**Product**
A floor-standing, gravity-feed test handler for integrated circuits. It takes parts from shipping tubes, heats them, presents them one at a time to an electrical tester and sorts them into tubes.

**Who and why**
- We are a start-up selling to small test houses that still load testers by hand.
- Six machines must be at users within six months. Expect changes after that.
- Then 60 a year, at a build cost of €15,000 or less.

**Parts and duty**
- First kit: PLCC-44 (JEDEC MS-018). Parts weigh up to 8 g.
- Tubes: 20 x 7 mm, 500 mm long.
- One test site, ambient to 125 °C, part within 3 °C of the set point.
- At least 180 s of soak at full rate.
- 3,000 parts an hour with a 0.3 s test.
- Eight sort bins. A full tube must not stop the machine.

**Fits with**
- The tester's head comes in level from the rear, onto two 10 mm pins 180 mm apart. The part's centre is level with the pins, 862 mm above the floor.
- The operator loads and unloads from the front only.
- 230 V, 16 A socket; compressed air at 6 bar.

**Size and mass**
- At most 950 mm wide, so that it passes lab doors.
- At most 1,500 mm deep and 2,000 mm high with input tubes loaded.
- At most 220 kg, rolled by two people.

**Safety and care**
- Opening a guard or pressing stop cuts motion, air and heat. No finger reaches moving parts (ISO 13857).
- Outer covers stay below 60 °C.
- Parts are sensitive to static.
- The operator clears jams by hand, without tools.

---

## What 3,000 an hour and 180 s ask for

One part every 1.2 s, and 180 s of soak, mean 150 parts waiting hot. A PLCC-44 is 17.53 mm long, so they make a 2.6 m column. The operator has the front and the tester the rear, so loader and output tubes must both face forward.

## Choosing the path

| Question | Chosen | Loses |
|---|---|---|
| Path | A "C": down and back through the soak, upright through the site, down and forward to the tubes | One straight slope: its loader or its tubes end up at the rear, where the tester stands |
| Soak store | Eight tracks of 25 parts | One track: 2.6 m at 45° is 1.86 m high by itself, under a 2.0 m limit |
| Slope to chute | A tilting barrel with a closed pocket | An open track on a shuttle: it needs a gate and its coil at 125 °C |
| Sorting | One shuttle over all tubes | Flaps: sixteen tubes need fifteen, each with a drive |

Both slopes are 45°. With friction of 0.3 a part accelerates at 9.81 × (0.71 − 0.21) = 4.9 m/s²; at 30° it is half that.

With full tracks served in turn, a part enters the hot chamber behind about 22 others. Six tracks give 22 × 6 × 1.2 = 158 s, too little. Eight give 211 s.

## Feeding eight tracks from four tubes

A carriage crosses between tube mouths and soak tracks. The longest trip is 160 mm, or 0.8 s at 200 mm/s, so it carries two parts: 1.6 s out and back, plus the gates, within 2.4 s. At each mouth a sprung pad clamps the third part while a leaf stop lets the first two go.

## Keeping 125 °C inside

Three 450 W strips heat the aluminium soak plate, and 150 W heats the chute. Two blowers stir the air. Each zone has its own probe; a 150 °C cut-out protects the soak heaters. Stainless liners and 25 mm felt surround the hot zone, carried on phenolic spacers. Motors and solenoids stay outside it.

The plate grows 380 mm × 23×10⁻⁶ × 105 K = 0.9 mm toward the loader. Its upper posts therefore run in slots, and the 1.6 mm gap to the carriage stays open by 0.7 mm.

A rubber belt would age here, so a 0.8 mm steel rope pulls the barrel's yoke. The barrel slides on a dry hexagon shaft turned from the cool side. Clearance of 0.15 mm gives 1.2° of play each way, which the motor takes up against a stop at each end of the 135° swing.

## Test site and exit

Two pins separate the parts and a third stops one at the site. The pins that parts fall onto wear silicone shoes. An air cylinder then strokes 8 mm, up to hard stop nuts, and presses the part into the socket. A sprung ejector brings it back.

The exit track hangs on a cool plate, 1 mm below the hot chute. On its 75 mm curve a part needs 17.5²/(8 × 75) = 0.5 mm more height; the slot is 5.4 mm for parts up to 4.57 mm.

## What each axis needs and has

Carriage masses are estimates.

| Axis | Needs | Has |
|---|---|---|
| Input index | 0.6 kg × 4 m/s² = 2.4 N | 26 N; belt, two 10 mm rods, ball bushes |
| Barrel shuttle | 0.2 kg × 16 m/s² = 3.2 N | 25 N toward the motor, 12 N toward the sprung idler; rope set to 12 N a run, 8 mm rod |
| Barrel tilt | leaf stop, about 2.2 N × 29 mm = 0.06 N m | 0.3 N m; two 6900 bearings |
| Plunger | 44 × 0.42 + 2.4 = 21 N | 201 mm² × 0.55 MPa = 110 N |
| Sort shuttle | 0.7 kg × 15 m/s² = 10.5 N | 24 N at 1.5 m/s; belt, two 12 mm rods, ball bushes |

Friction comes on top, and the margins cover it. The cost aim decides for steppers over servos: all long travels are level, so nothing needs a brake. Encoders go only on tilt and sort.

## Sixteen tubes under one shuttle

Each bin has two tubes, so one fills while the other is changed. The farthest is 390 mm from the site: 0.26 s at 1.5 m/s plus 0.1 s of ramps, each way. With the fall and the run-out that makes about 1.1 s. The commonest bin belongs in lane 2 or 3, beside the site.

The track mouths in the entry bar open by 0.8 mm at the walls and floor, to forgive small errors of position.

## Making 60 a year without tooling

Changes will follow the first six machines, so no piece waits for a mould or die.

| Pieces | Material | Process, and what it asks |
|---|---|---|
| Frame | S235 tube, 5 mm wall | Sawn, drilled, welded; the wall takes M5 threads |
| Covers | DC01, 1.52 mm | Laser, brake, powder; flanges end short at corners |
| Tower, sorter and soak plates | 6061-T6 | Laser blank, milled flat, anodised |
| Carriages, barrel, yoke, chute | 6061-T6 | Milled in three set-ups; rounded inside corners |
| Liners, track guides | 304 | Laser; liners folded, guides ground at the lead-in |
| Leaf stops | 301 strip, 0.38 mm | Cut and formed |
| Pins; tilt shaft; its sleeve | 420; 303; bronze | Turned; pins hardened, sleeve broached |
| Insulation, seal | Felt, silicone | Laser-cut flat |
| Pusher, spacers | Phenolic laminate | Milled, turned |
| Console bezel; keys | PETG; resin | Printed |

The weldment strays by about 1 mm. Tower and sorter therefore bolt on through 8 mm holes for M5 screws, with peeled shims on the right.

Motors, solenoids, cylinder, bearings, heaters, socket, sensors, supplies and castors are bought.

## Wiring and air

Supplies and six cards sit in the base. Most harnesses climb behind the sorter into the tower's right side. Flat cables roll on a shelf and in a trough to the two carriages that hold solenoids. Stop button, lid switch and window switch act on a two-channel safety relay. It drops two contactors in series, which feed heaters, steppers, blowers, solenoids and valves.

## Building and servicing

Frame and castors come first, then the equipment tray. The sorter is built on the bench and lowered in. Tower plates, test site, insulation, soak plate, barrel, carriage and loader follow, then wiring and covers. A gauge strip through exit track and shuttle lines up tower and sorter before their screws are tightened. For service, the lid opens upright once its two latches are released, and the sorter window lifts.

## Check against the brief

- **Width:** met, 855 of 950 mm, from brake pedal to console bracket.
- **Depth and height, tubes loaded:** met, about 1,195 of 1,500 and 1,756 of 2,000 mm.
- **Mass:** met on estimate, 190 kg. Shared evenly, each castor carries 48 kg of its 150. Rocking on two diagonal ones it would be 95 kg each, and 220 / 2 = 110 kg at the limit, with more on one of them as the mass lies off centre. Castors for 70 kg would be overloaded there; these take 150 / 220 = 68% of the limit on one wheel. Uneven floors are to be tested. The castors stand 128 mm high, for docking, on conducting wheels, and the front pair has brakes. Two people roll it with about 190 × 9.81 × 0.03 = 56 N on a hard floor; door sills are to be tried.
- **Part mass, 8 g:** met by the axis drives; landing wear to be tested. Each mouth pad must hold a full tube, 27 × 0.008 kg × 4.9 m/s² = 1.1 N down the slope; the spring force for that is still to be set.
- **Kit and tubes:** met, tracks 17.8 x 4.7 mm for parts up to 17.65 x 4.57 mm, and seats for 20 x 7 mm tubes.
- **Soak:** met, about 210 s against 180, while the tracks are kept full.
- **3,000 an hour:** to be tested; the farthest tube leaves 0.1 s.
- **Ambient to 125 °C within 3 °C, covers below 60 °C:** to be tested.
- **Eight bins, tube change:** met, two tubes a bin. No sensor sees a missing tube or a full soak track; beams count parts and see one that lies across a gap at the input carriage. Sensors for missing tubes and full tracks must be added, or parts may drop into an empty seat or jam at a full track. An output tube must be tilted to draw it out.
- **Docking, front operation:** met as drawn, two 10 mm pins 180 mm apart, level with the part's centre at 862 mm; tubes, lid latches and window face the front.
- **Supply:** met, 1,900 W is 8.3 A of 16; air is regulated to 5.5 bar.
- **Safety:** to be tested. Stop and guard switches cut the axes, air, heat and the two blowers under the soak plate. Fed with the sensors, the blowers would keep turning under an open lid, so they hang on the contactors too, whose 24 V pole is then fused for 2 × 5 + 3 × 2 = 16 A of its 18. Their run-down is to be timed. Only the two cooling fans keep turning, behind 3 mm slots. The shut window leaves 4 mm; finger reach elsewhere and stopping times are to be tested.
- **Static:** to be tested. Tower, soak plate, chute and wrist strap jack have earth wires and the castor wheels conduct, but parts slide on anodising, which insulates. If they charge, the tracks need a conducting finish.
- **Jams without tools:** missed. A third of each soak track lies open and the exit track is slit, but these gaps, 6 and 5 mm wide, are too narrow to free a part with a finger, least of all a gloved one, and the chute's cover is screwed on. All three must open by hand from the front; with the socket close behind the chute, how is to be worked out, and it may cost alignment. The open lid bares metal at 125 °C, so a hot-surface sign sits beside its right latch, in sight with the lid shut or open, and heat-resistant, static-safe gloves come with the machine. The open chute will need such a sign too.
- **First six machines in six months:** to be tested; the processes without tooling serve it.
- **€15,000:** not costed; the parts list must be priced at 60 a year. Steppers, one sort shuttle and flat-cut sheet serve it.

One more point is open: the loader holds its 500 mm tubes only near their lower ends. A full one, 0.24 kg, levers there with 0.24 × 9.81 × 0.71 × 0.25 = 0.42 N m. Droop and crushing are to be worked out; the remedy is a rest for the upper ends, not in the model yet.

To be done next; the model that follows doesn't have these yet:

1. Opening of chute, soak tracks and exit track, with the chute's sign: holds up these, the test site and the tower's plates and covers round it.
2. Sensors for missing output tubes and full soak tracks: hold up the bed, entry bar, soak plate and cards.
3. A rest for the upper ends of the input tubes, once droop and crushing are worked out: holds up the tube holder and deck plate.

The rest can be made.

design.py (build123d, millimetres) builds the pieces and their assembly, and ends with product, the parts list, where each made piece names the folder of its shop programs. Its other words: bodies: what moves as one, the first standing still; joins: how the copies of a body hold; joints: a tree, each at 0 in the pose drawn; holds_by: the pair that keeps a setting, or hand, or load; stops: copies that meet at the end of a range; loops: pins that close a linkage; couples: gears, screws, belts and cables; followers: pushed along until they touch; springs: their two ends; cables: drawn only; order: each copy with the way it comes from, and how far; show: about six seconds of the product at work; window: a spring in windows of both bodies; bends: pressed aside as the other moves; yearly: how many are made in a year; spec: the ratings, loads, sizes and flows of such a product; drives: what moves each axis; tools: tool points with their payload. Part 1 of 6:

FILE: design.py
"""Gravity-feed IC test handler: one hot test site, eight sort lanes, PLCC-44 kit.

Parts slide from the loader down and back through the soak housing, fall through the test site,
and slide down and forward through the sorter into the tubes.
"""
import math
from functools import cache

from build123d import *


# ---------------------------------------------------------------- stock
SHEET = 1.52
HEAVY_SHEET = 3.04
LINER = 0.91
PLATE = 12.7
CROSS_PLATE = 9.53
LUG = 6.35
TUBE = 38.1
RAIL_H = 50.8
TUBE_WALL = 5  # takes threads up to M5
TUBE_R = 6
FELT, FELT_HOLE = 25, 19  # insulation
TIGHT = 0.03  # press fits
WASHER = 1.2
SHIM, FLOAT_HOLE, FRAME_WASHER = 3, 8, 2  # the weldment strays 1: peeled shims and wide holes take that up
CORNER_GAP = 2  # a flange ends this far short of a box corner

# ---------------------------------------------------------------- base cabinet
SLOPE = 45
K = math.sin(math.radians(SLOPE))
BASE_HALF = 380
RIM = 10
COVER_HALF = BASE_HALF - RIM
FRONT = -385
REAR = 515
SKIRT = 135
BED_TOP = 672
APRON_TOP = BED_TOP + FRONT
SHOULDER = 826
OPENING_X = -29
OPENING_HALF = 284
OPENING_TOP = 782
SERVICE_TOP = 340

# ---------------------------------------------------------------- frame
CASTOR_H = 128
FRAME_HALF = COVER_HALF - SHEET
FRAME_INSIDE = FRAME_HALF - TUBE
POST_X = FRAME_HALF - TUBE / 2
FRAME_Z = CASTOR_H + CROSS_PLATE
RAIL_TOP = FRAME_Z + RAIL_H
RAIL_FRONT = FRONT + 4
BEAM_TOP = SHOULDER - SHEET
BEAM_Z = BEAM_TOP - TUBE / 2
DECK_RAIL_Z = BED_TOP - SHEET - TUBE / 2

# ---------------------------------------------------------------- tower
TOWER_X = -145.5
TOWER_HALF = 228.5
TOWER_BACK = 200
CREASE = 995
OVERHANG = 332
FASCIA = 45
PATH_X = -168  # middle of loader, soak tracks and test site
FASCIA_U = OVERHANG / K
DECK_N = FASCIA * K
DECK_U = FASCIA_U + DECK_N
SEAM_N = 127
LID_N = 157
LID_LEFT = TOWER_X - TOWER_HALF - PATH_X
LID_RIGHT = 188
NOTCH_HALF = 120
NOTCH_N = 39
POST_Y = (SHEET + TUBE / 2, TOWER_BACK - SHEET - TUBE / 2, REAR - SHEET - TUBE / 2)
SKIN_GAP = 25  # left skin to side plate
PLATE_OUT = -LID_LEFT - SHEET - SKIN_GAP
SPAN = PLATE_OUT - PLATE
CHAMBER = SPAN - FELT
UPPER_HOOD = (314, 76, 48)  # face width, face height, depth
UPPER_HOOD_U = 241
LOWER_HOOD = (147, 82, 42)
LOWER_HOOD_Z = 895
VENT_W, VENT_H, VENT_PITCH, VENT_ROW = 27, 3, 35.3, 6.3
BLOWER_X = (-70, 70)
BUTTON_X, STOP_Z, KEY_Z = 39.5, 908, 860
ROCKER_X = (-72, 84)
PIPE_D, PIPE_WALL, PIPE_N, PIPE_U, PIPE_END = 31.75, 2, 98, 41, 212

# ---------------------------------------------------------------- the part and its tracks: JEDEC MS-018, PLCC-44
IC, IC_H = 17.53, 4.4
TRACK_W, TRACK_H = 17.8, 4.7
SHIP_W, SHIP_H, SHIP_L = 20, 7, 500  # shipping tube
SEAT_W = SHIP_W + 0.4
FLARE, ROOF_FLARE, FLARE_L = 1, 1.5, 5  # walls, floor and roof of each track open toward the one that feeds it
HOOK = 0.4  # a leaf stop's hooks stand this far before the track's end, where two parts meet

# ---------------------------------------------------------------- output bed
LANES = 8
LANE_PITCH = 67.5
TUBE_PITCH = 30
LANE_X = [(i - (LANES - 1) / 2) * LANE_PITCH for i in range(LANES)]
OUTPUT_X = [x + side * TUBE_PITCH / 2 for x in LANE_X for side in (-1, 1)]
LOADED_LANES = (1, 4, 5, 8)
BED_M = -33
OUT_FLOOR = BED_M + 1
OUT_TOP = OUT_FLOOR + TRACK_H
ENTRY_S = (-72, 30)
MOUTH_S = -14
BED_END = -552
BEARER_S = (-185, -325)
STRIP_S = -425
APRON_LIP, APRON_SIDE = 9, 26
LAMP_S = -467.5
LAMP, LENS = 33, 2
CATCH_M, CATCH_END, CATCH_H, LAMP_WAY_S = BED_M - SHEET - TUBE, -480, 34, -438
LUG_HOLE = 18

# ---------------------------------------------------------------- console
CONSOLE_W, CONSOLE_H, BEZEL_D, BEZEL_WALL = 305, 169, 45, 3
CONSOLE_X, CONSOLE_Y, CONSOLE_Z = 248.5, -60, 952.5
SCREEN_W, SCREEN_H, SCREEN_AT, SCREEN_DEEP = 137, 103, (-47, 5), 12
SHELF_TOP = SHOULDER + HEAVY_SHEET
CASE_W, CASE_TOP, CASE_BACK = 285, 1028, 170
BRACKET_X, BRACKET_TOP = 437, 988

# ---------------------------------------------------------------- frames of reference
WORLD = Location()
PATH = Pos(PATH_X, 0, 0)
SOAK = Pos(PATH_X, 0, CREASE) * Rot(SLOPE, 0, 0)  # x, n (into the housing from its underside), u (up the slope)
BED = Pos(OPENING_X, 0, BED_TOP) * Rot(SLOPE, 0, 0)  # x, s (up the slope), m (out of the cheeks' face)
CONSOLE = Pos(CONSOLE_X, CONSOLE_Y, CONSOLE_Z) * Rot(90, 0, 0)
TURNS = {"+z": (0, 0, 0), "-z": (180, 0, 0), "+y": (-90, 0, 0), "-y": (90, 0, 0), "+x": (0, 90, 0), "-x": (0, -90, 0)}
SIDES = ((-1, "-x"), (1, "+x"))
BOTH = (-1, 1)
CUT = Mode.SUBTRACT
UP = (Align.CENTER, Align.CENTER, Align.MIN)
DOWN = (Align.CENTER, Align.CENTER, Align.MAX)

STEEL, FRAME_STEEL, ALU, STAINLESS, FREE_STAINLESS = "steel DC01", "mild steel S235", "aluminium 6061-T6", "stainless steel 304", "stainless steel 303"
BEIGE, GREY, DARK, BLACK = "#c2bfb1 paint", "#aaa79b paint", "#3a3c3e paint", "black paint"
CLEAR_ANODISED, BLACK_ANODISED = "aluminium", "#202022 anodised"
PITCH = {2.5: 0.45, 3: 0.5, 4: 0.7, 5: 0.8, 6: 1, 8: 1.25, 10: 1}  # M10 is fine
TAP_DRILL = {2.5: 2.05, 3: 2.5, 4: 3.3, 5: 4.2, 6: 5, 8: 6.8, 10: 9}
CLEARANCE = {2.5: 2.9, 3: 3.4, 4: 4.5, 5: 5.5, 6: 6.6, 8: 9}
CAP_HEAD = {2.5: (4.5, 2), 3: (5.5, 2.5), 4: (7, 3), 5: (8.5, 4), 6: (10, 5), 8: (13, 6)}  # ISO 4762: diameter, key
BUTTON_HEAD = {3: (5.7, 1.65, 2), 4: (7.6, 2.2, 2.5), 5: (9.5, 2.75, 3), 8: (14, 4.4, 5)}  # ISO 7380: diameter, height, key
CLINCH = {3: (4.2, 6.3, 1.5), 4: (5.4, 7.9, 2), 5: (6.4, 8.7, 2)}  # self-clinching nuts: hole, body, height
SCREW_KINDS = {"Cap": "ISO4762", "Button": "ISO7380"}


# ================================================================ modelling helpers
def at(x, y, z, way="+z", spin=0):
    """A place whose z axis points that way."""
    return Pos(x, y, z) * Rot(*TURNS[way]) * Rot(0, 0, spin)


def soak(n, u):
    """y and z of a point of the soak housing."""
    return (n - u) * K, CREASE + (n + u) * K


def bed(s, m):
    """y and z of a point of the output bed."""
    return (s - m) * K, BED_TOP + (s + m) * K


def outline(points, plane=Plane.XY):
    """A face through (a, b) corners; (a, b, r) is rounded."""
    corners = [Vector(p[0], p[1]) for p in points]
    ends, edges = [], []
    for i, p in enumerate(points):
        here = corners[i]
        back, on = (corners[i - 1] - here).normalized(), (corners[(i + 1) % len(points)] - here).normalized()
        r, half = (p[2] if len(p) > 2 else 0), math.radians(back.get_angle(on)) / 2
        ends.append((here + back * (r / math.tan(half)), here + on * (r / math.tan(half))))
        if r:
            edges.append(Edge.make_three_point_arc(ends[-1][0], here + (back + on).normalized() * (r / math.sin(half) - r), ends[-1][1]))
    edges += [Edge.make_line(ends[i - 1][1], ends[i][0]) for i in range(len(ends)) if (ends[i - 1][1] - ends[i][0]).length > 1e-6]
    return plane * Face(Wire(edges))


def profile(points, x0, x1, mode=Mode.ADD):
    """Extrudes a side outline (y, z) from x0 to x1."""
    extrude(outline(points, Plane.YZ.offset(x0)), amount=x1 - x0, dir=(1, 0, 0), mode=mode)


def block(x0, x1, y0, y1, z0, z1, mode=Mode.ADD, r=0, along=Axis.Z):
    """A box between two corners, its edges along one axis rounded to r."""
    solid = Solid.make_box(abs(x1 - x0), abs(y1 - y0), abs(z1 - z0), Plane((min(x0, x1), min(y0, y1), min(z0, z1))))
    add(solid.fillet(r, solid.edges().filter_by(along)) if r else solid, mode=mode)


def rod(d, z0, z1, *places, mode=Mode.ADD):
    """A cylinder from z0 to z1 along the z axis of each place."""
    add([place * Solid.make_cylinder(d / 2, z1 - z0, Plane.XY.offset(z0)) for place in places or [WORLD]], mode=mode)


def bore(d, z0, z1, *places):
    rod(d, z0, z1, *places, mode=CUT)


def turned(points):
    """Revolves a half section (r, z) about z."""
    revolve(outline(points, Plane.XZ), Axis.Z)


def hexagon(across, z0, z1, mode=Mode.ADD):
    r = across / math.sqrt(3)
    corners = [(r * math.cos(i * math.pi / 3), r * math.sin(i * math.pi / 3)) for i in range(6)]
    extrude(outline(corners, Plane.XY.offset(z0)), amount=z1 - z0, dir=(0, 0, 1), mode=mode)


@cache
def blind_thread(d, depth):
    """The room of a tapped hole under z = 0: thread, run-out and drill point."""
    core, deep = TAP_DRILL[d] / 2, depth + math.ceil(2 * PITCH[d])
    return Solid.revolve(outline([(0, 0), (d / 2, 0), (d / 2, -depth), (core, -depth), (core, -deep), (0, -deep - 0.6 * core)], Plane.XZ), 360, Axis.Z)


def tapped(d, depth, *places):
    add([place * blind_thread(d, depth) for place in places], mode=CUT)


def stepped(place, *steps):
    """A hole along the z axis of place, drilled in steps of (diameter, depth)."""
    half = [(0, 0), (steps[0][0] / 2, 0)]
    for (d, depth), (then, _) in zip(steps, [*steps[1:], (0, 0)]):
        half += [(d / 2, depth), (then / 2, depth + 0.3 * (d - then))]
    add(place * Solid.revolve(outline(half, Plane.XZ), 360, Axis.Z), mode=CUT)


def ramp(plane, entry, half, rise):
    """The room of a lead-in: it leaves the plane before the entry and has risen along the normal 1 past it."""
    side = outline([(entry + 1 - FLARE_L, 0), (entry + 1, 0), (entry + 1, rise)], Plane.YZ.offset(-half))
    return plane * Solid.extrude(side, (2 * half, 0, 0))


def track_groove(plane, entry, end, xs=(0,), r=0, deep=TRACK_H):
    """Grooves that go deep along the plane's normal, walls and floor flared at the entry; r rounds a closed end."""
    w, down = TRACK_W / 2, plane.z_dir * math.copysign(1, deep)
    half = [(w, end, r), (w, entry + 1 - FLARE_L, 0), (w + FLARE, entry + 1, 0)]
    plan = outline(half + [(-a, b, c) for a, b, c in half[::-1]], plane)
    lead_in = ramp(plane.offset(deep), entry, 2 * w, math.copysign(FLARE, deep)) & Solid.extrude(plan, down * 2 * TRACK_H)
    groove = Solid.extrude(plan, down * TRACK_H).fuse(lead_in)
    add([Pos(x, 0, 0) * groove for x in xs], mode=CUT)


def ring(bore_d, outside, length):
    """A plain washer, shim or bush."""
    with BuildPart() as part:
        turned([(bore_d / 2, 0), (outside / 2, 0), (outside / 2, length), (bore_d / 2, length)])
    return part.part


def flange(a, b, way, trim=CORNER_GAP):
    """The facet that stands on the edge a to b and reaches along way."""
    a, b, way = Vector(a), Vector(b), Vector(way)
    step = (b - a).normalized() * trim
    return [a + step, b - step, b - step + way, a + step + way]


def folded(facets, inward, t=SHEET, r=None):
    """A sheet metal body. facets: outlines on its show face, each folded from an earlier one along the edge they share.
    The metal lies toward inward of the first. Bends have the inside radius r (one thickness), and reliefs where a flange ends short."""
    r = r or t
    faces = [Face(Wire.make_polygon([Vector(p) for p in facet])) for facet in facets]
    flats, normals, folds = list(faces), [Vector(inward).normalized()], []

    def run_on(face, start, way, lo, hi):
        for edge in face.edges():
            ends = [edge @ 0 - start, edge @ 1 - start]
            a, b = sorted(v.dot(way) for v in ends)
            if all(v.cross(way).length < 1e-4 for v in ends) and min(b, hi) - max(a, lo) > 1:
                return a, b

    def strip(start, way, a, b, into, near, far):
        return Face(Wire.make_polygon([start + way * s + into * w for s, w in ((a, near), (b, near), (b, far), (a, far))]))

    for child in range(1, len(faces)):
        parent, edge, (a, b) = next((i, e, run) for i in range(child) for e in faces[child].edges() if (run := run_on(faces[i], e @ 0, e % 0, 0, e.length)))
        start, way, lo, hi = edge @ 0, edge % 0, max(a, 0), min(b, edge.length)
        middle = start + way * ((lo + hi) / 2)
        back, on = [d if f.is_inside(middle + d * 0.2) else -d for f in (faces[parent], faces[child]) for d in [f.normal_at().cross(way)]]
        angle, hinge, closing = (-back).get_angle(on), (-back).cross(on).normalized(), on.dot(normals[parent]) > 0
        setback = (r + t * closing) * math.tan(math.radians(angle) / 2)
        cuts = [strip(start, way, lo if lo - a > 9 * t else a - 2 * setback, hi if b - hi > 9 * t else b + 2 * setback, back, 0, setback)]
        relief = max(t, 0.8)
        cuts += [strip(start, way, s, s + relief, back, 0, setback + relief) for s, rest in ((lo - relief, lo - a), (hi, b - hi)) if rest > 9 * t]
        flats[parent] = flats[parent].cut(*cuts).faces().sort_by(SortBy.AREA)[-1]
        flats[child] = flats[child].cut(strip(start, way, -2 * setback, edge.length + 2 * setback, on, -1, setback)).faces().sort_by(SortBy.AREA)[-1]
        normals.append(normals[parent].rotate(Axis((0, 0, 0), hinge), angle))
        folds.append((parent, child, start + back * setback, start + on * setback, way, lo, hi, hinge, angle, closing))
    solids = [Solid.extrude(face, normal * t) for face, normal in zip(flats, normals)]
    for parent, child, begin, finish, way, lo, hi, hinge, angle, closing in folds:
        (a, b), (c, d) = run_on(flats[parent], begin, way, lo, hi), run_on(flats[child], finish, way, lo, hi)
        first, last = (a + t / 2 if a > c + 1e-3 else c), (b - t / 2 if b < d - 1e-3 else d)
        centre = begin + normals[parent] * (r + t if closing else -r)
        solids.append(Solid.revolve(strip(begin, way, first, last, normals[parent], 0, t), angle, Axis(centre, hinge)))
    add(solids[0].fuse(*solids[1:], tol=1e-5) if folds else solids[0])


def vents(place, columns, rows):
    """Groups of slots through the sheet that lies under place."""
    slot = Solid.extrude(outline([(x * VENT_W / 2, y * VENT_H / 2, VENT_H / 2) for x, y in ((-1, -1), (1, -1), (1, 1), (-1, 1))], Plane.XY.offset(1)), (0, 0, -2 - SHEET))
    add([place * Pos((i - (columns - 1) / 2) * VENT_PITCH, (j - (rows - 1) / 2) * VENT_ROW) * slot for i in range(columns) for j in range(rows)], mode=CUT)


# ================================================================ parts list and hole series
PIECES, PLACES, SCREWS = {}, {}, []


def made(name, material, finish, *places, **more):
    PIECES[name] = {"folder": name.lower().replace(" ", "_"), "material": material, "finish": finish, **more}
    PLACES[name] = list(places)


def bought(name, what, material, finish, grams, *places, **more):
    PIECES[name] = {"bought": what, "material": material, "finish": finish, "grams": grams, **more}
    PLACES[name] = list(places)


def standard(name, what, *places):
    PIECES[name] = {"bought": what}
    PLACES.setdefault(name, []).extend(places)


def thread(d, z0, z1, male=True, place=WORLD, pitch=None):
    return {"male": male, "d": d, "pitch": pitch or PITCH[d], "from": list((place * Pos(0, 0, z0)).position), "to": list((place * Pos(0, 0, z1)).position)}


def fasten(kind, d, length, frame, way, seats, through, grip, into, wall=None, sunk=0, reach=()):
    """A screw on each seat, its head toward way. It passes grip mm of the pieces in through, and is tapped into the piece into:
    blind, or through a wall of that thickness. sunk: depth of the counterbore over the seat. reach: the hand's further way out.
    A wall thinner than the screw gets a clinch nut. Screws on carriages, motors and solenoids go in with thread locker."""
    name = f"{kind} screw M{d}x{length}"
    for seat in seats:
        standard(name, f"{SCREW_KINDS[kind]} M{d}x{length}", frame * at(*seat, way))
        SCREWS.append(dict(copy=f"{name}-{len(PLACES[name])}", place=PLACES[name][-1], d=d, length=length, through=through, grip=grip, into=into, wall=wall, sunk=sunk, reach=reach))
        if wall and wall < 0.9 * d:
            standard(f"Clinch nut {d}", f"CLINCH M{d}", PLACES[name][-1] * at(0, 0, -grip - wall, "-z"))
            SCREWS[-1]["nut"] = f"Clinch nut {d}-{len(PLACES[f'Clinch nut {d}'])}"


def copy_at(name, place):
    """The copy of a piece that lies nearest to place."""
    if name not in PLACES:
        return name
    return f"{name}-{1 + min(range(len(PLACES[name])), key=lambda i: (PLACES[name][i].position - place.position).length)}"


def seats_in(name):
    """Each screw seat of a piece, in the piece's own coordinates, and whether the piece holds the thread."""
    found = {}
    for screw in SCREWS:
        for member in (*screw["through"], screw["into"]):
            if member.rsplit("-", 1)[0] == name:
                seat = PLACES[name][int(copy_at(member, screw["place"]).rsplit("-", 1)[1]) - 1].inverse() * screw["place"]
                found[tuple(round(v, 1) + 0 for v in seat.position)] = (seat, screw, member == screw["into"])
    return list(found.values())


def screw_holes(name):
    """Cuts the clearance holes, counterbores and tapped holes of all screws that meet a piece."""
    tools = []
    for seat, s, holds in seats_in(name):
        d, grip = s["d"], s["grip"]
        if not holds:
            tools.append(seat * Solid.make_cylinder(CLEARANCE[d] / 2, grip + 0.2, Plane.XY.offset(-grip - 0.1)))
            if s["sunk"]:
                tools.append(seat * Solid.make_cylinder(CAP_HEAD[d][0] / 2 + 0.35, s["sunk"] + 0.1))
        elif s["wall"]:
            tools.append(seat * Solid.make_cylinder((CLINCH[d][0] if "nut" in s else d) / 2, s["wall"] + 0.2, Plane.XY.offset(-grip - s["wall"] - 0.1)))
        else:
            tools.append(seat * Pos(0, 0, -grip) * blind_thread(d, math.ceil(s["length"] - grip + 1.5 * PITCH[d])))
    if tools:
        add(tools, mode=CUT)


def make_clinch_nut(d):
    hole, body, height = CLINCH[d]
    with BuildPart() as nut:
        turned([(d / 2, -0.9), (hole / 2, -0.9), (hole / 2, 0), (body / 2, 0), (body / 2, height), (d / 2, height)])
    return nut.part


def make_cap_screw(d, length):
    head, key = CAP_HEAD[d]
    with BuildPart() as screw:
        turned([(0, -length), (0.4 * d, -length), (d / 2, 0.1 * d - length), (d / 2, 0), (head / 2, 0), (head / 2, d, 0.1 * d), (0, d)])
        hexagon(key, 0.45 * d, d, CUT)
    return screw.part


def make_button_screw(d, length):
    head, height, key = BUTTON_HEAD[d]
    with BuildPart() as screw:
        turned([(0, -length), (0.4 * d, -length), (d / 2, 0.1 * d - length), (d / 2, 0), (head / 2, 0), (head / 2, height, 0.85 * height), (0, height)])
        hexagon(key, 0.35 * height, height, CUT)
    return screw.part


# ================================================================ covers of the base
SIDE_OUTLINE = [(FRONT, SKIRT), (REAR, SKIRT), (REAR, BED_TOP), (0, BED_TOP), (FRONT, APRON_TOP)]
PANEL_FIXINGS = [(-250, FRAME_Z + RAIL_H / 2), (450, FRAME_Z + RAIL_H / 2), (POST_Y[0], 520), (POST_Y[2], 590)]


def make_side_panel_left():
    face = [(0, y, z) for y, z in SIDE_OUTLINE]
    with BuildPart() as panel:
        folded([face, *[flange(face[i - 1], face[i], (RIM - 0.3, 0, 0)) for i in range(len(face))]], (1, 0, 0))
        screw_holes("Side panel left")
    return panel.part


def make_side_panel_right():
    with BuildPart() as panel:
        mirror(make_side_panel_left(), Plane.YZ)
    return panel.part


def make_standoff(length):
    with BuildPart() as standoff:
        hexagon(8, 0, length)
        rod(4, -6, 0)
        bore(4, length - 8, length)
    return standoff.part


def standoffs(length, *places):
    bought(f"Standoff {length}", f"hexagon standoff M4 x {length}, male and female", "zinc steel", "zinc steel", 0.4 * length, *places,
           threads=[thread(4, 0, -6), thread(4, length, length - 8, False)])


made("Side panel left", STEEL, BEIGE, Pos(-BASE_HALF, 0, 0))
made("Side panel right", STEEL, BEIGE, Pos(BASE_HALF, 0, 0))
standoffs(RIM, *[at(side * FRAME_HALF, y, z, way) for side, way in SIDES for y, z in PANEL_FIXINGS])
for (side, way), hand in zip(SIDES, ("left", "right")):
    fasten("Button", 4, 8, WORLD, way, [(side * BASE_HALF, y, z) for y, z in PANEL_FIXINGS], [f"Side panel {hand}"], SHEET, f"Standoff {RIM}")


def cheek(side, name):
    inner, outer = OPENING_X + side * OPENING_HALF, side * COVER_HALF
    top, nose = bed(-1, 0), (FRONT, APRON_TOP)
    wall = [(-1, 0), (-1, -24), (ENTRY_S[0] - 2, -24), (ENTRY_S[0] - 2, BED_M + 0.5), (-530, BED_M + 0.5), (-530, 0)]
    with BuildPart() as cover:
        folded([[(inner, *top), (outer, *top), (outer, *nose), (inner, *nose)],
                [(inner, *nose), (outer, *nose), (outer, FRONT, SKIRT), (inner, FRONT, SKIRT)],
                [(inner, *bed(s, m)) for s, m in wall],
                flange((outer, FRONT, SKIRT), (outer, FRONT, APRON_TOP - 5), (0, 36, 0), 0)], (0, K, -K))
        screw_holes(name)
    return cover.part


def make_cheek_left():
    return cheek(-1, "Cheek left")


def make_cheek_right():
    return cheek(1, "Cheek right")


CHEEK_LUG_S = BEARER_S[1] + 4
for (side, way), hand in zip(SIDES, ("left", "right")):
    made(f"Cheek {hand}", STEEL, BEIGE, WORLD)
    fasten("Button", 4, 8, WORLD, way, [(side * COVER_HALF, FRONT + 22, FRAME_Z + dz) for dz in (13, RAIL_H - 13)], [f"Cheek {hand}"], SHEET, "Side rail", TUBE_WALL)
    fasten("Button", 4, 8, BED, SIDES[side < 0][1], [(side * OPENING_HALF, CHEEK_LUG_S, BED_M - SHEET + LUG_HOLE)], [f"Cheek {hand}"], SHEET, "Cover lug", LUG)


def make_apron():
    """The front apron and the numbered strip with its eight lamp windows; the strip's side flanges are screwed to the cheeks"""
    half, top, nose = OPENING_HALF, bed(STRIP_S, 0), (FRONT, APRON_TOP)
    with BuildPart() as apron:
        folded([[(-half, *top), (half, *top), (half, *nose), (-half, *nose)],
                flange((-half, *nose), (half, *nose), (0, 0, SKIRT - APRON_TOP)),
                flange((-half, *top), (half, *top), (0, APRON_LIP * K, -APRON_LIP * K)),
                *[flange((side * half, *top), (side * half, *nose), (0, APRON_SIDE * K, -APRON_SIDE * K)) for side in BOTH]], (0, K, -K))
        with BuildSketch(Plane((0, *bed(LAMP_S, 0)), (1, 0, 0), (0, -K, K))):
            with GridLocations(LANE_PITCH, 0, LANES, 1):
                RectangleRounded(LAMP, LAMP, 1)
        extrude(amount=-2 * SHEET, mode=CUT)
        screw_holes("Apron")
    return apron.part


made("Apron", STEEL, BEIGE, Pos(OPENING_X, 0, 0))
APRON_LUG_X = [OPENING_X + side * 267 for side in BOTH]
fasten("Button", 4, 8, WORLD, "-y", [(x, FRONT, RAIL_TOP + LUG_HOLE) for x in APRON_LUG_X], ["Apron"], SHEET, "Cover lug", LUG)
for (side, way), hand in zip(SIDES, ("left", "right")):
    fasten("Button", 4, 8, BED, way, [(side * (OPENING_HALF + SHEET), s, -15) for s in (-442, -505)], [f"Cheek {hand}"], SHEET, "Apron", SHEET, reach=[(side * 130, 0, 0)])


def make_lamp_lens():
    with BuildPart() as lens:
        with BuildSketch():
            RectangleRounded(LAMP + 12, LAMP + 12, 2)
        extrude(amount=LENS)
    return lens.part


made("Lamp lens", "acrylic", "#2c2a2a plastic", *[BED * at(x, LAMP_S, -SHEET - LENS) for x in LANE_X])


def make_bed():
    half, top = OPENING_HALF - 0.5, ENTRY_S[0] - 1
    openings = [(1, 1), (2, 3), (4, 5), (6, 7), (8, 8)]  # first and last lane over each
    with BuildPart() as tray:
        folded([[(-half, BED_END, 0), (half, BED_END, 0), (half, top, 0), (-half, top, 0)],
                flange((-half, BED_END, 0), (half, BED_END, 0), (0, 0, 16), 0)], (0, 0, -1))
        for first, last in openings:
            block(LANE_X[first - 1] - 31.5, LANE_X[last - 1] + 31.5, -450, -364, -5, 5, CUT, r=2)
        screw_holes("Bed")
    return tray.part


made("Bed", STEEL, BEIGE, BED * at(0, 0, BED_M))
for number, s in enumerate(BEARER_S, 1):
    fasten("Button", 4, 8, BED, "+z", [(x, s - 3, BED_M) for x in (-90, 179)], ["Bed"], SHEET, f"Bed bearer-{number}", TUBE_WALL)


def make_tube_ledge():
    """A tube goes in tail first and tilted under the apron, is laid flat, and is pushed up under its roller until its tail drops behind this edge."""
    with BuildPart() as ledge:
        block(OUTPUT_X[0] - SHIP_W, OUTPUT_X[-1] + SHIP_W, BED_END + 4, MOUTH_S - SHIP_L - 1, 0, SHEET, r=1)
    return ledge.part


def make_catch_tray():
    """Takes parts that fall through the bed's openings."""
    half, top, end = OPENING_HALF - 4, BEARER_S[1] + 16, CATCH_END
    with BuildPart() as tray:
        folded([[(-half, end, 0), (half, end, 0), (half, top, 0), (-half, top, 0)], flange((-half, end, 0), (half, end, 0), (0, 0, CATCH_H), 0)], (0, 0, -1))
        screw_holes("Catch tray")
    return tray.part


LAMP_WAY = at(SHEET / 2, LAMP_WAY_S, CATCH_H / 2, "+x")  # the lamps' lead


def make_tray_divider():
    """Keeps the strays of two lanes apart."""
    with BuildPart() as divider:
        block(-SHEET / 2, SHEET / 2, CATCH_END + 4, BEARER_S[1] - TUBE / 2 - 4, 0, CATCH_H, r=1, along=Axis.X)
        bore(14, -SHEET, 0, LAMP_WAY)
    return divider.part


made("Catch tray", STEEL, DARK, BED * at(0, 0, CATCH_M))
made("Tray divider", STEEL, DARK, *[BED * Pos(x + LANE_PITCH / 2, 0, CATCH_M) for x in LANE_X[:-1]])
fasten("Button", 4, 8, BED, "-z", [(x, BEARER_S[1], BED_M - 2 * SHEET - TUBE) for x in (-200, 200)], ["Catch tray"], SHEET, "Bed bearer-2", TUBE_WALL)
JACK_X, JACK_Z = -339.5, 718
JACK_WAY = at(-POST_X, SHEET + TUBE, JACK_Z - 6, "+y")  # its earth wire leaves the post here


def make_shoulder_cover():
    low, left, right = BED_TOP + 0.5, OPENING_X - OPENING_HALF, OPENING_X + OPENING_HALF
    front = [(-COVER_HALF, low), (left, low), (left, OPENING_TOP), (right, OPENING_TOP), (right, low), (COVER_HALF, low), (COVER_HALF, SHOULDER), (-COVER_HALF, SHOULDER)]
    with BuildPart() as cover:
        folded([[(x, 0, z) for x, z in front],
                *[flange((side * COVER_HALF, 0, low), (side * COVER_HALF, 0, SHOULDER), (0, TOWER_BACK, 0), 0) for side in BOTH]], (0, 1, 0))
        bore(6.6, -2, 2, at(JACK_X, 0, JACK_Z, "+y"))
        screw_holes("Shoulder cover")
    return cover.part


made("Shoulder cover", STEEL, BEIGE, WORLD)
for side, way in SIDES:
    fasten("Button", 4, 8, WORLD, way, [(side * COVER_HALF, y, 760) for y in POST_Y[:2]], ["Shoulder cover"], SHEET, "Tower post", TUBE_WALL)


def make_earth_jack():
    with BuildPart() as jack:
        turned([(2, -10), (3, -10), (3, 0), (6, 0), (6, 4, 1), (2, 4)])
    return jack.part


bought("Earth jack", "4 mm wrist strap earthing socket, M6", "brass", "black plastic", 5, at(JACK_X, 0, JACK_Z, "-y"), threads=[thread(6, 0, -10)])
CONSOLE_CABLE = (346, 100)


def make_shoulder_top():
    with BuildPart() as top:
        block(TOWER_X + TOWER_HALF - 60, FRAME_HALF - 1, SHEET + 0.5, TOWER_BACK - SHEET - 0.5, -SHEET, 0, r=3)
        bore(24, -2, 1, at(*CONSOLE_CABLE, 0))
        block(0, 76, 44, 156, -2, 1, CUT, r=8)  # harness way into the tower
        bore(7, -2, 1, *[Pos(s["place"].position.X, s["place"].position.Y) for s in SCREWS if s["into"] == "Console bracket"])  # room for screw tips
        screw_holes("Shoulder top")
    return top.part


def make_back_panel():
    with BuildPart() as panel:
        block(0.5 - FRAME_HALF, FRAME_HALF - 0.5, -SHEET, 0, BED_TOP + 0.5, SHOULDER - 0.5, r=2, along=Axis.Y)
        screw_holes("Back panel")
    return panel.part


def make_rear_deck():
    half, front = COVER_HALF - 0.5, TOWER_BACK + 0.5
    with BuildPart() as deck:
        folded([[(-half, front, 0), (half, front, 0), (half, REAR, 0), (-half, REAR, 0)],
                flange((-half, REAR, 0), (half, REAR, 0), (0, 0, -20), 0),
                flange((-half, front, 0), (half, front, 0), (0, 0, -20), 45)], (0, 0, -1))
        screw_holes("Rear deck")
    return deck.part


def make_rear_panel():
    with BuildPart() as panel:
        block(0.5 - COVER_HALF, COVER_HALF - 0.5, -SHEET, 0, SERVICE_TOP + 1, BED_TOP - 21, r=2, along=Axis.Y)
        vents(at(0, 0, 580, "+y"), 7, 6)
        screw_holes("Rear panel")
    return panel.part


made("Shoulder top", STEEL, BEIGE, Pos(0, 0, SHOULDER))
made("Back panel", STEEL, BEIGE, Pos(0, TOWER_BACK, 0))
made("Rear deck", STEEL, BEIGE, Pos(0, 0, BED_TOP))
made("Rear panel", STEEL, BEIGE, Pos(0, REAR, 0))
fasten("Button", 4, 8, WORLD, "+y", [(side * POST_X, TOWER_BACK, z) for side in BOTH for z in (688, 774)], ["Back panel"], SHEET, "Tower post", TUBE_WALL)
fasten("Button", 4, 8, WORLD, "+z", [(side * POST_X, y, BED_TOP) for side in BOTH for y in (240, 470)], ["Rear deck"], SHEET, "Deck rail", TUBE_WALL)
fasten("Button", 4, 8, WORLD, "+y", [(side * POST_X, REAR, z) for side in BOTH for z in (370, 610)], ["Rear panel"], SHEET, "Rear post", TUBE_WALL)

# ---------------------------------------------------------------- sorter window
PANE, PANE_HALF, PANE_DROP = 3, OPENING_HALF - 2, 123  # its edge ends 4 from the lane sensor board: ISO 13857, no finger passes
WINDOW = Pos(OPENING_X, 0, OPENING_TOP - 3.5)
STRIP_L, STRIP_DROP = 158, 20
STRIP_X = PANE_HALF - STRIP_L / 2
PULL_X, PULL_Z = PANE_HALF - 3, -96


def make_sorter_window():
    with BuildPart() as pane:
        block(-PANE_HALF, PANE_HALF, 0, PANE, -PANE_DROP, -4, r=2, along=Axis.Y)
        screw_holes("Sorter window")
    return pane.part


def make_window_backing():
    with BuildPart() as strip:
        block(-PANE_HALF, PANE_HALF, PANE, PANE + SHEET, -17, -4, r=1, along=Axis.Y)
        screw_holes("Window backing")
    return strip.part


def make_window_hinge_leaf():
    with BuildPart() as leaf:
        block(-STRIP_L / 2, STRIP_L / 2, -8, 0, -STRIP_DROP, 0, r=1.5, along=Axis.X)
        rod(6, -STRIP_L / 2, STRIP_L / 2, at(0, -3, 0, "+x"))
        block(-30.2, 30.2, -6.3, 1, -3.3, 4, CUT)
        rod(3, -31, 31, at(0, -3, 0, "+x"))
        screw_holes("Window hinge leaf")
    return leaf.part


def make_window_hinge_base():
    under_beam = BEAM_TOP - TUBE - WINDOW.position.Z
    with BuildPart() as base:
        profile([(-3, 0), (8, 0), (8, under_beam - 3), (30, under_beam - 3), (30, under_beam), (5, under_beam), (5, 3), (-3, 3)], -30, 30)
        rod(6, -30, 30, at(0, -3, 0, "+x"))
        bore(3, -31, 31, at(0, -3, 0, "+x"))
        screw_holes("Window hinge base")
    return base.part


def make_window_pull():
    with BuildPart() as pull:
        block(-10, 10, -11, 0, -7, 7, r=2, along=Axis.Y)
        screw_holes("Window pull")
    return pull.part


made("Sorter window", "acrylic", "clear", WINDOW)
made("Window backing", STEEL, GREY, WINDOW)
made("Window pull", "acetal (POM)", "#d8d6cc plastic", WINDOW * Pos(-PULL_X, 0, PULL_Z), WINDOW * Pos(PULL_X, 0, PULL_Z) * Rot(0, 180, 0))
for part, grams in (("leaf", 60), ("base", 20)):
    bought(f"Window hinge {part}", "aluminium profile torque hinge 158 long, 0.3 N m, with stop", "aluminium", "#d3d0c3 paint", grams, *[WINDOW * Pos(side * STRIP_X, 0, 0) for side in BOTH])
for side in BOTH:
    fasten("Button", 3, 8, WINDOW, "+y", [(side * STRIP_X + dx, PANE + SHEET, -11) for dx in (-55, 55)], ["Window backing", "Sorter window"], PANE + SHEET, "Window hinge leaf")
    fasten("Button", 3, 10, WINDOW, "+y", [(side * (PULL_X - 5), PANE, PULL_Z)], ["Sorter window"], PANE, "Window pull",
           reach=[(45 - OPENING_X - side * (PULL_X - 5), 0, 0), (0, 0, 80), (0, 50, 0), (0, 0, 120), (400, 0, 0)])
    for x in (OPENING_X + side * STRIP_X + dx for dx in (-18, 18)):
        fasten("Button", 4, 8, WORLD, "-z", [(x, POST_Y[0], BEAM_TOP - TUBE - 3)], ["Window hinge base"], 3, "Front beam", TUBE_WALL, reach=[(0, 40, 0), (45 - x, 0, 0), (0, 0, 110), (400, 0, 0)])

# ================================================================ covers of the tower
TOWER_INSIDE = TOWER_HALF - SHEET
TOWER_OFF = TOWER_X - PATH_X
FASCIA_FACE = Pos(0, DECK_N / 2, FASCIA_U + DECK_N / 2) * Rot(SLOPE, 0, 0)
ROCKER_CUT = (25, 16)


def make_upper_cover():
    """Underside, fascia and top deck of the overhang."""
    left, right = TOWER_OFF - TOWER_INSIDE, TOWER_OFF + TOWER_INSIDE
    with BuildPart() as cover:
        folded([[(left, 0, 1), (right, 0, 1), (right, 0, FASCIA_U), (left, 0, FASCIA_U)],
                flange((left, 0, FASCIA_U), (right, 0, FASCIA_U), (0, DECK_N, DECK_N), 0),
                flange((left, DECK_N, DECK_U), (right, DECK_N, DECK_U), (0, SEAM_N - DECK_N, 0), 0),
                *[flange((x, 0, 1), (x, 0, FASCIA_U), (0, 20, 0), 12) for x in (left, right)]], (0, 1, 0))
        block(-NOTCH_HALF, NOTCH_HALF, NOTCH_N, LID_N, DECK_U - 3, DECK_U + 1, CUT, r=2)
        bore(80, -1, 3, *[at(x, 0, UPPER_HOOD_U, "+y") for x in BLOWER_X])
        bore(14, -1, 3, at(BLOWER_WAY, 0, UPPER_HOOD_U, "+y"))  # blower leads
        with Locations(FASCIA_FACE):
            with Locations(*[(x, 0) for x in ROCKER_X]):
                Box(*ROCKER_CUT, 4 * SHEET, mode=CUT)
        screw_holes("Upper cover")
    return cover.part


def make_middle_panel():
    low, high = SHOULDER + 1, CREASE - 0.5
    with BuildPart() as panel:
        folded([[(-TOWER_INSIDE, 0, low), (TOWER_INSIDE, 0, low), (TOWER_INSIDE, 0, high), (-TOWER_INSIDE, 0, high)],
                *[flange((side * TOWER_INSIDE, 0, low), (side * TOWER_INSIDE, 0, high - 12), (0, 20, 0), 0) for side in BOTH]], (0, 1, 0))
        bore(57, -1, 3, at(0, 0, LOWER_HOOD_Z, "+y"))
        bore(22.3, -1, 3, *[at(BUTTON_X - TOWER_X, 0, z, "+y") for z in (STOP_Z, KEY_Z)])  # IEC 60947-5-1 panel holes
        screw_holes("Middle panel")
    return panel.part


def tower_skin(side, reach, name):
    corner = (TOWER_BACK, CREASE + SEAM_N / K - TOWER_BACK)
    face = [(0, *p) for p in [(0, SHOULDER + 0.5), (TOWER_BACK, SHOULDER + 0.5), corner, soak(SEAM_N, DECK_U), soak(DECK_N, DECK_U), soak(0, FASCIA_U), (0, CREASE)]]
    with BuildPart() as skin:
        folded([face, flange(face[1], face[2], (-side * reach, 0, 0)), flange(face[2], face[3], (-side * reach, 0, 0))], (-side, 0, 0))
        if side > 0:
            bore(PIPE_D + 1.25, -3, 1, at(0, *soak(PIPE_N, PIPE_U), "+x"))
            bore(12, -3, 1, Pos(BEACON_X - TOWER_X - TOWER_HALF, *soak(SEAM_N, SEAM_N - BEACON_Y / K)) * Rot(-SLOPE, 0, 0))  # beacon lead
        screw_holes(name)
    return skin.part


def make_tower_skin_left():
    return tower_skin(-1, SKIN_GAP + 1, "Tower skin left")


def make_tower_skin_right():
    return tower_skin(1, MOTOR_BAY + 1, "Tower skin right")


MOTOR_BAY = round(TOWER_OFF + TOWER_INSIDE - PLATE_OUT)
SKIN_FIXINGS = [(170, 850), soak(105, 150), soak(105, 470)]
made("Upper cover", STEEL, BEIGE, SOAK)
made("Middle panel", STEEL, BEIGE, Pos(TOWER_X, 0, 0))
for (side, way), hand, gap in zip(SIDES, ("left", "right"), (SKIN_GAP, MOTOR_BAY)):
    skin, x = f"Tower skin {hand}", TOWER_X + side * TOWER_HALF
    made(skin, STEEL, BEIGE, Pos(x, 0, 0))
    standoffs(gap, *[PATH * at(side * PLATE_OUT, y, z, way) for y, z in SKIN_FIXINGS])
    fasten("Button", 4, 8, WORLD, way, [(x, y, z) for y, z in SKIN_FIXINGS], [skin], SHEET, f"Standoff {gap}")
    fasten("Button", 3, 5, WORLD, way, [(x, *soak(12, u)) for u in (50, 340)], [skin], SHEET, "Upper cover", SHEET)
    fasten("Button", 3, 5, WORLD, way, [(x, 12, z) for z in (845, 960)], [skin], SHEET, "Middle panel", SHEET)
fasten("Button", 4, 8, SOAK, "+z", [(side * 159, n, DECK_U) for side in BOTH for n in (54, 103)], ["Upper cover"], SHEET, "Deck plate", CROSS_PLATE)


def hood(size, drop, columns, rows, low_rows, tab, name):
    """A face with four bevels and four corner facets; drop is the lower bevel's height. rows and low_rows: slots in the upper and the lower bevel."""
    a, b, deep = size[0] / 2, size[1] / 2, size[2]
    low = SHEET if tab else SHEET * K
    run = deep - low
    drop = drop or run
    facets = [[(-a, -b, deep), (a, -b, deep), (a, b, deep), (-a, b, deep)]]
    facets += [flange((-a, way * b, deep), (a, way * b, deep), (0, way * reach, -run), 0) for way, reach in ((1, run), (-1, drop))]
    for side in BOTH:
        facets.append(flange((side * a, -b, deep), (side * a, b, deep), (side * run, 0, -run), 0))
        if tab:
            facets.append(flange((side * (a + run), -b, low), (side * (a + run), b, low), (side * tab, 0, 0), 4))
        for way, reach in ((1, run), (-1, drop)):
            peak, foot, far = Vector(side * a, way * b, deep), Vector(side * (a + run), way * b, low), Vector(side * a, way * (b + reach), low)
            facets.append([peak + (foot - peak).normalized() * 2, foot, far + (foot - far).normalized() * 2])
    with BuildPart() as cover:
        folded(facets, (0, 0, -1))
        vents(Pos(0, b + run / 2, deep - run / 2) * Rot(-SLOPE, 0, 0), columns, rows)
        if low_rows:
            vents(Pos(0, -b - drop / 2, deep - run / 2) * Rot(math.degrees(math.atan2(run, drop)), 0, 0), columns, low_rows)
        screw_holes(name)
    return cover.part


def make_upper_hood():
    return hood(UPPER_HOOD, None, 7, 9, 0, 0, "Upper hood")


def make_lower_hood():
    return hood(LOWER_HOOD, 26, 3, 6, 5, 21, "Lower hood")


made("Upper hood", STEEL, BEIGE, SOAK * at(TOWER_OFF, 0, UPPER_HOOD_U, "-y"))  # tack welded along its edges
made("Lower hood", STEEL, BEIGE, at(TOWER_X, 0, LOWER_HOOD_Z, "-y"))
fasten("Button", 3, 5, PLACES["Lower hood"][0], "+z", [(side * 128, y, SHEET) for side in BOTH for y in (-26, 26)], ["Lower hood"], SHEET, "Middle panel", SHEET)

# ---------------------------------------------------------------- chamber lid
LID_EDGE = SEAM_N + 1.5
HINGE_X, HINGE_OFF, HINGE_LEAF, HINGE_HOLE = 150, 6, 32, 26
HINGE_U = LID_N + HINGE_OFF - TOWER_BACK / K
HINGE_Y, HINGE_Z = soak(LID_N + HINGE_OFF, HINGE_U)
LID_BACK, LID_OPEN = HINGE_U + 1.5, 90 - SLOPE  # open, the lid stands upright before the docking face
DOUBLER_U, DOUBLER_N = (-114, -24), 140
HANDLE_N, HANDLE_U, HANDLE_PITCH, HANDLE_OUT = 143, 400, 96, 28
BLOWER_WAY = PLATE_OUT + 12
LATCH_X, LATCH_N, KEEPER_N = (-188, 141), 77, 137
LATCH_SCREWS = (LATCH_N + 16, LATCH_N + 32)


def make_lid():
    top = [(LID_LEFT, LID_N, LID_BACK), (LID_RIGHT, LID_N, LID_BACK), (LID_RIGHT, LID_N, DECK_U), (LID_LEFT, LID_N, DECK_U)]
    with BuildPart() as lid:
        folded([top, *[flange(top[i - 1], top[i], (0, LID_EDGE - LID_N, 0), 0 if i % 2 else CORNER_GAP) for i in (3, 1, 0, 2)]], (0, -1, 0))
        screw_holes("Lid")
    return lid.part


def make_lid_handle():
    half = HANDLE_PITCH / 2
    with BuildPart() as handle:
        profile([(-half - 7, 0), (-half - 7, HANDLE_OUT, 10), (half + 7, HANDLE_OUT, 10), (half + 7, 0),
                 (half - 7, 0), (half - 7, HANDLE_OUT - 7, 6), (7 - half, HANDLE_OUT - 7, 6), (7 - half, 0)], -6, 6)
        screw_holes("Lid handle")
    return handle.part


def make_lid_hinge_base():
    with BuildPart() as base:
        block(-25, 25, -HINGE_OFF, -1, -HINGE_LEAF, -6.5, r=3, along=Axis.Y)
        block(-12, 12, -5, -1, -8, 0)
        rod(11, -12, 12, at(0, 0, 0, "+x"))
        rod(6, -25, 25, at(0, 0, 0, "+x"))
        profile([(-3, 0), (-HINGE_OFF, 4), (-HINGE_OFF, 16), (1, 16, 3), (4, 0)], -10, 10)  # the lid's stop
        screw_holes("Lid hinge base")
    return base.part


def make_lid_hinge_leaf():
    with BuildPart() as leaf:
        block(-25, 25, -HINGE_OFF, -1, 6.5, HINGE_LEAF, r=3, along=Axis.Y)
        for side in BOTH:
            block(side * 12.1, side * 22, -5, -1, 0, 8)
            rod(11, -6.45, 6.45, at(side * 18.55, 0, 0, "+x"))
        bore(6, -26, 26, at(0, 0, 0, "+x"))
        block(-10.5, 10.5, -7, 0, 0, 17, CUT)
        screw_holes("Lid hinge leaf")
    return leaf.part


made("Lid", STEEL, BEIGE, SOAK)
bought("Lid handle", "bow handle, 96 between centres, screwed from the front", "PA6-GF30", "black plastic", 20, SOAK * at(LID_LEFT, HANDLE_N, HANDLE_U, "-x", 90))
fasten("Cap", 4, 16, PLACES["Lid handle"][0], "+z", [(0, side * HANDLE_PITCH / 2, 9) for side in BOTH], ["Lid handle", "Lid"], 9 + SHEET, "Inner door", SHEET, sunk=HANDLE_OUT - 9)
for part, turn in (("base", 0), ("leaf", LID_OPEN)):
    bought(f"Lid hinge {part}", "torque hinge 50 x 64, 11 N m, with a stop where it lies flat", "zinc", "black paint", 55,
           *[PATH * Pos(side * HINGE_X, HINGE_Y, HINGE_Z) * Rot(turn, 0, 0) for side in BOTH])
for base, leaf in zip(PLACES["Lid hinge base"], PLACES["Lid hinge leaf"]):
    fasten("Button", 4, 12, base, "+y", [(side * 15, -1, -HINGE_HOLE) for side in BOTH], ["Lid hinge base"], 5, "Docking plate", PLATE - HINGE_OFF)
    fasten("Button", 4, 12, leaf, "+y", [(side * 15, -1, row) for side in BOTH for row in (HINGE_HOLE / 2, HINGE_HOLE)], ["Lid hinge leaf", "Lid"], 5 + SHEET, "Hinge doubler", HEAVY_SHEET)


def make_hinge_doubler():
    """A channel under the lid's top; it leads the hinges' torque into the side flanges of lid and inner door."""
    left, right, (back, front) = LID_LEFT + 2 * SHEET, LID_RIGHT - 2 * SHEET, DOUBLER_U
    with BuildPart() as channel:
        folded([[(left, 0, back), (right, 0, back), (right, 0, front), (left, 0, front)],
                *[flange((x, 0, back), (x, 0, front), (0, -22, 0), 0) for x in (left, right)]], (0, -1, 0), HEAVY_SHEET)
        screw_holes("Hinge doubler")
    return channel.part


made("Hinge doubler", FRAME_STEEL, "zinc steel", SOAK * Pos(0, LID_N - SHEET, 0))


def make_latch_base():
    with BuildPart() as base:
        block(-10, 10, -5, 40, 0, 4.5, r=2)
        block(-10, 10, -3.5, 3.5, 0, 9, r=2, along=Axis.X)
        rod(3, -13.5, 13.5, at(0, 0, 6, "+x"))
        screw_holes("Latch base")
    return base.part


def make_latch_lever():
    hook = KEEPER_N - LATCH_N + 4
    with BuildPart() as lever:
        profile([(-5.5, 0.5, 5), (hook + 4, 0.5), (hook + 4, 9.5, 3), (30, 13, 20), (-5.5, 13, 5)], -13.5, 13.5)
        block(-10.2, 10.2, -7, 8, 0, 11, CUT)
        block(-10.2, 10.2, 0, hook, 0, 7, CUT)
        bore(3.1, -14, 14, at(0, 0, 6, "+x"))
        bore(6.2, 0, 14, at(0, 16, 0), at(0, 32, 0))
    return lever.part


def make_latch_keeper():
    with BuildPart() as keeper:
        block(-10, 10, -4, 4, 0, 6.5, r=1)
        screw_holes("Latch keeper")
    return keeper.part


for part, grams in (("base", 12), ("lever", 22)):
    bought(f"Latch {part}", "over-centre draw latch 27 x 74", "PA6-GF30", "#26282a plastic", grams, *[SOAK * at(x, LATCH_N, DECK_U) for x in LATCH_X])
bought("Latch keeper", "keeper for draw latch", "zinc", "#26282a paint", 6, *[SOAK * at(x, KEEPER_N, DECK_U) for x in LATCH_X])
for x in LATCH_X:
    latch_seats = [(x, n, DECK_U + 4.5) for n in LATCH_SCREWS]
    if abs(x) < PLATE_OUT:
        fasten("Button", 3, 12, SOAK, "+z", latch_seats, ["Latch base", "Upper cover"], 4.5 + SHEET, "Deck plate", CROSS_PLATE)
    else:
        fasten("Button", 3, 8, SOAK, "+z", latch_seats, ["Latch base"], 4.5, "Upper cover", SHEET)
    fasten("Button", 3, 10, SOAK, "+z", [(x + side * 5.5, KEEPER_N, DECK_U + 4.5) for side in BOTH], ["Latch keeper", "Lid"], 4.5 + SHEET, "Inner door", SHEET, sunk=2)

# ---------------------------------------------------------------- controls and fittings on the tower
BEACON_X, BEACON_Y, BEACON_Z, BEACON_D = 51, -208, 1418, 52
SIGN, SIGN_T, SIGN_AT = 50, 0.5, (208, 75)  # side, thickness, and its x and n on the deck


def make_button_plate():
    with BuildPart() as plate:
        with BuildSketch():
            with Locations((0, 890 - STOP_Z)):
                RectangleRounded(59, 98, 2)
            with Locations((0, 0), (0, KEY_Z - STOP_Z)):
                Circle(22.3 / 2, mode=CUT)
        extrude(amount=SHEET)
    return plate.part

def make_stop_button():
    with BuildPart() as button:
        turned([(0, -14), (11, -14), (11, 0), (14.75, 0), (14.75, 11), (9, 11), (9, 18), (20, 18, 2), (20, 32, 8), (0, 34)])
        block(-7.5, 7.5, -7.5, 7.5, -42, -14)  # contact block
    return button.part


def make_key_switch():
    with BuildPart() as switch:
        turned([(0, -14), (11, -14), (11, 0), (14.75, 0), (14.75, 8, 2), (9, 8), (9, 13, 1), (0, 13)])
        block(-7.5, 7.5, -7.5, 7.5, -42, -14)  # contact block
        block(-1, 1, -5, 5, 5, 14, CUT)
    return switch.part


def make_ring_nut():
    with BuildPart() as nut:
        turned([(11, 0), (14.5, 0), (14.5, 6, 1), (11, 6)])
    return nut.part


made("Button plate", STEEL, BLACK, at(BUTTON_X, 0, STOP_Z, "-y"))
bought("Stop button", "compact emergency stop button for a 22 mm hole, head 40, two NC contacts, 250 V 3 A", "PA6", "#b01830 plastic", 56, at(BUTTON_X, -SHEET, STOP_Z, "-y"), threads=[thread(22, 0, -14, pitch=1.5)])
bought("Key switch", "panel key switch 22 mm, spring return, 1 NO", "zinc", "chrome", 60, at(BUTTON_X, -SHEET, KEY_Z, "-y"), threads=[thread(22, 0, -14, pitch=1.5)])
bought("Ring nut", "ring nut M22 x 1.5", "PA6", "black plastic", 4, *[at(BUTTON_X, SHEET, z, "+y") for z in (STOP_Z, KEY_Z)], threads=[thread(22, 0, 6, False, pitch=1.5)])


def make_hot_surface_sign():
    """Beside the lid's right latch, in sight with the lid shut or open"""
    half, low = SIGN / 2, -SIGN / math.sqrt(12)
    with BuildPart() as sign:
        extrude(outline([(-half, low, 3), (half, low, 3), (0, -2 * low, 3)]), amount=SIGN_T, dir=(0, 0, 1))
    return sign.part


bought("Hot surface sign", "self-adhesive warning sign, hot surface, ISO 7010 W017, side 50", "PVC", "#f2c200 plastic", 0.7, SOAK * at(*SIGN_AT, DECK_U))


def make_load_switch():
    w, h = ROCKER_CUT[0] / 2 - 0.1, ROCKER_CUT[1] / 2 - 0.1
    with BuildPart() as switch:
        block(-14, 14, -9.5, 9.5, 0, 2, r=1.5)
        block(-w, w, -h, h, -16, 0)
        profile([(-7, 2), (7, 2), (7, 5.5), (0, 3.2), (-7, 3.2)], -11, 11)
        for side in BOTH:
            profile([(side * h, -SHEET - 0.1), (side * (h + 0.7), -SHEET - 0.1), (side * h, -8)], -4, 4)  # snap barbs
    return switch.part


bought("Load switch", "snap-in rocker switch 28 x 19, momentary, 24 V", "PA6", "black plastic", 6, *[SOAK * FASCIA_FACE * Pos(x, 0, 0) for x in ROCKER_X])
BEACON_KNEE = CREASE + (SEAM_N + HEAVY_SHEET) / K - BEACON_Z - BEACON_Y


def make_beacon_bracket():
    half = BEACON_D / 2 + 1
    with BuildPart() as bracket:
        folded([[(-half, BEACON_KNEE, 0), (half, BEACON_KNEE, 0), (half, half, 0), (-half, half, 0)],
                flange((-half, BEACON_KNEE, 0), (half, BEACON_KNEE, 0), (0, -24 * K, 24 * K), 0)], (0, 0, -1), HEAVY_SHEET)
        bore(10, -4, 1)
        screw_holes("Beacon bracket")
    return bracket.part


def make_beacon_base():
    with BuildPart() as base:
        turned([(0, 0), (BEACON_D / 2, 0), (BEACON_D / 2, 78), (0, 78)])
        screw_holes("Beacon base")
    return base.part


def make_beacon_lens():
    ribs = [(BEACON_D / 2 - 0.8 * (i % 2), 78 + 4 * i) for i in range(13)]
    with BuildPart() as lens:
        turned([(BEACON_D / 2 - 3, 78), *ribs, (BEACON_D / 2 - 3, 126)])
    return lens.part


def make_beacon_cap():
    with BuildPart() as cap:
        turned([(0, 126), (BEACON_D / 2, 126), (BEACON_D / 2, 131, 2), (0, 131)])
    return cap.part


BEACON = Pos(BEACON_X, BEACON_Y, BEACON_Z)
made("Beacon bracket", STEEL, BLACK, BEACON)
for part, finish, grams in (("base", "black plastic", 90), ("lens", "#c23a14 plastic", 28), ("cap", "black plastic", 12)):
    bought(f"Beacon {part}", "signal beacon 52 mm, red, 24 V 2 W", "PC", finish, grams, BEACON)
fasten("Button", 4, 12, BEACON, "-z", [(side * 17, 0, -HEAVY_SHEET) for side in BOTH], ["Beacon bracket"], HEAVY_SHEET, "Beacon base")
fasten("Button", 3, 5, SOAK, "-y", [(BEACON_X - PATH_X + side * 16, SEAM_N - SHEET, 484) for side in BOTH], ["Tower skin right"], SHEET, "Beacon bracket", HEAVY_SHEET)


def make_exhaust_pipe():
    with BuildPart() as pipe:
        with BuildSketch():
            Circle(PIPE_D / 2)
            Circle(PIPE_D / 2 - PIPE_WALL, mode=CUT)
        extrude(amount=round(PIPE_END - PATH_X - CHAMBER))
    return pipe.part


COIL_R, HOSE_D, HOSE_TAIL, COIL_LEAN = 34, 7, 200, 12  # the tail's weight rolls the coil round the pipe


def make_air_hose():
    """The coiled supply hose, hung on the exhaust pipe; its end hangs down between tower and console."""
    with BuildPart() as hose:
        with BuildLine():
            coil = Helix(HOSE_D + 0.6, 4 * (HOSE_D + 0.6), COIL_R)
        with BuildSketch(Plane(origin=coil @ 0, z_dir=coil % 0)):
            Circle(HOSE_D / 2)
        sweep(is_frenet=True)
        extrude(hose.faces().filter_by(GeomType.PLANE).sort_by(Axis.Z)[0], amount=HOSE_TAIL)
    return hose.part


made("Exhaust pipe", ALU, "#dcdad0 paint", SOAK * at(CHAMBER, PIPE_N, PIPE_U, "+x"))
bought("Air hose", "coiled polyurethane air hose 7 mm", "TPU", "#12808a plastic", 31,
       Pos(Vector(0, 0, (PIPE_D + HOSE_D) / 2 - COIL_R).rotate(Axis.X, -COIL_LEAN)) * at(99, *soak(PIPE_N, PIPE_U), "+x", 90))

# ================================================================ console
PANEL_SINK = 2
PANEL_BACK = -PANEL_SINK - BEZEL_WALL
KEY_PITCH, KEY_H, KEY_TOP = 16, 12.5, 38
SMALL_KEY, SOFT_KEY, WIDE_KEY = 13, 21, 29
SOFT_KEYS = [(54, KEY_TOP - KEY_PITCH * row) for row in range(7)]
SMALL_KEYS = [(77.5 + KEY_PITCH * column, KEY_TOP - KEY_PITCH * row) for row in range(4) for column in range(4) if row < 2 or column == 2 or (row == 2 and column < 2)]
WIDE_KEYS = [(85.5, KEY_TOP - 3 * KEY_PITCH), (117.5, -35), (117.5, KEY_TOP - 6 * KEY_PITCH)]
TALL_KEY = (125.5, KEY_TOP - 2.5 * KEY_PITCH)  # a wide key, upright
ALL_KEYS = SOFT_KEYS + SMALL_KEYS + WIDE_KEYS + [TALL_KEY]
LOCK_AT = (86, -40)
KEYPAD_PLUG, LOCK_PLUG = (95, -66), (75, -66)
KEY_PLAY = 0.45  # more than the print strays
KEYPAD_Z = PANEL_BACK - 1.2 - KEY_PLAY - 5 - 1.6  # key flange, switch and board
KEYPAD_SCREWS = [(x, y) for x in (46, 132) for y in (53, -72)]
BEZEL_LUGS = [(side, y) for side in BOTH for y in (55, -90)]
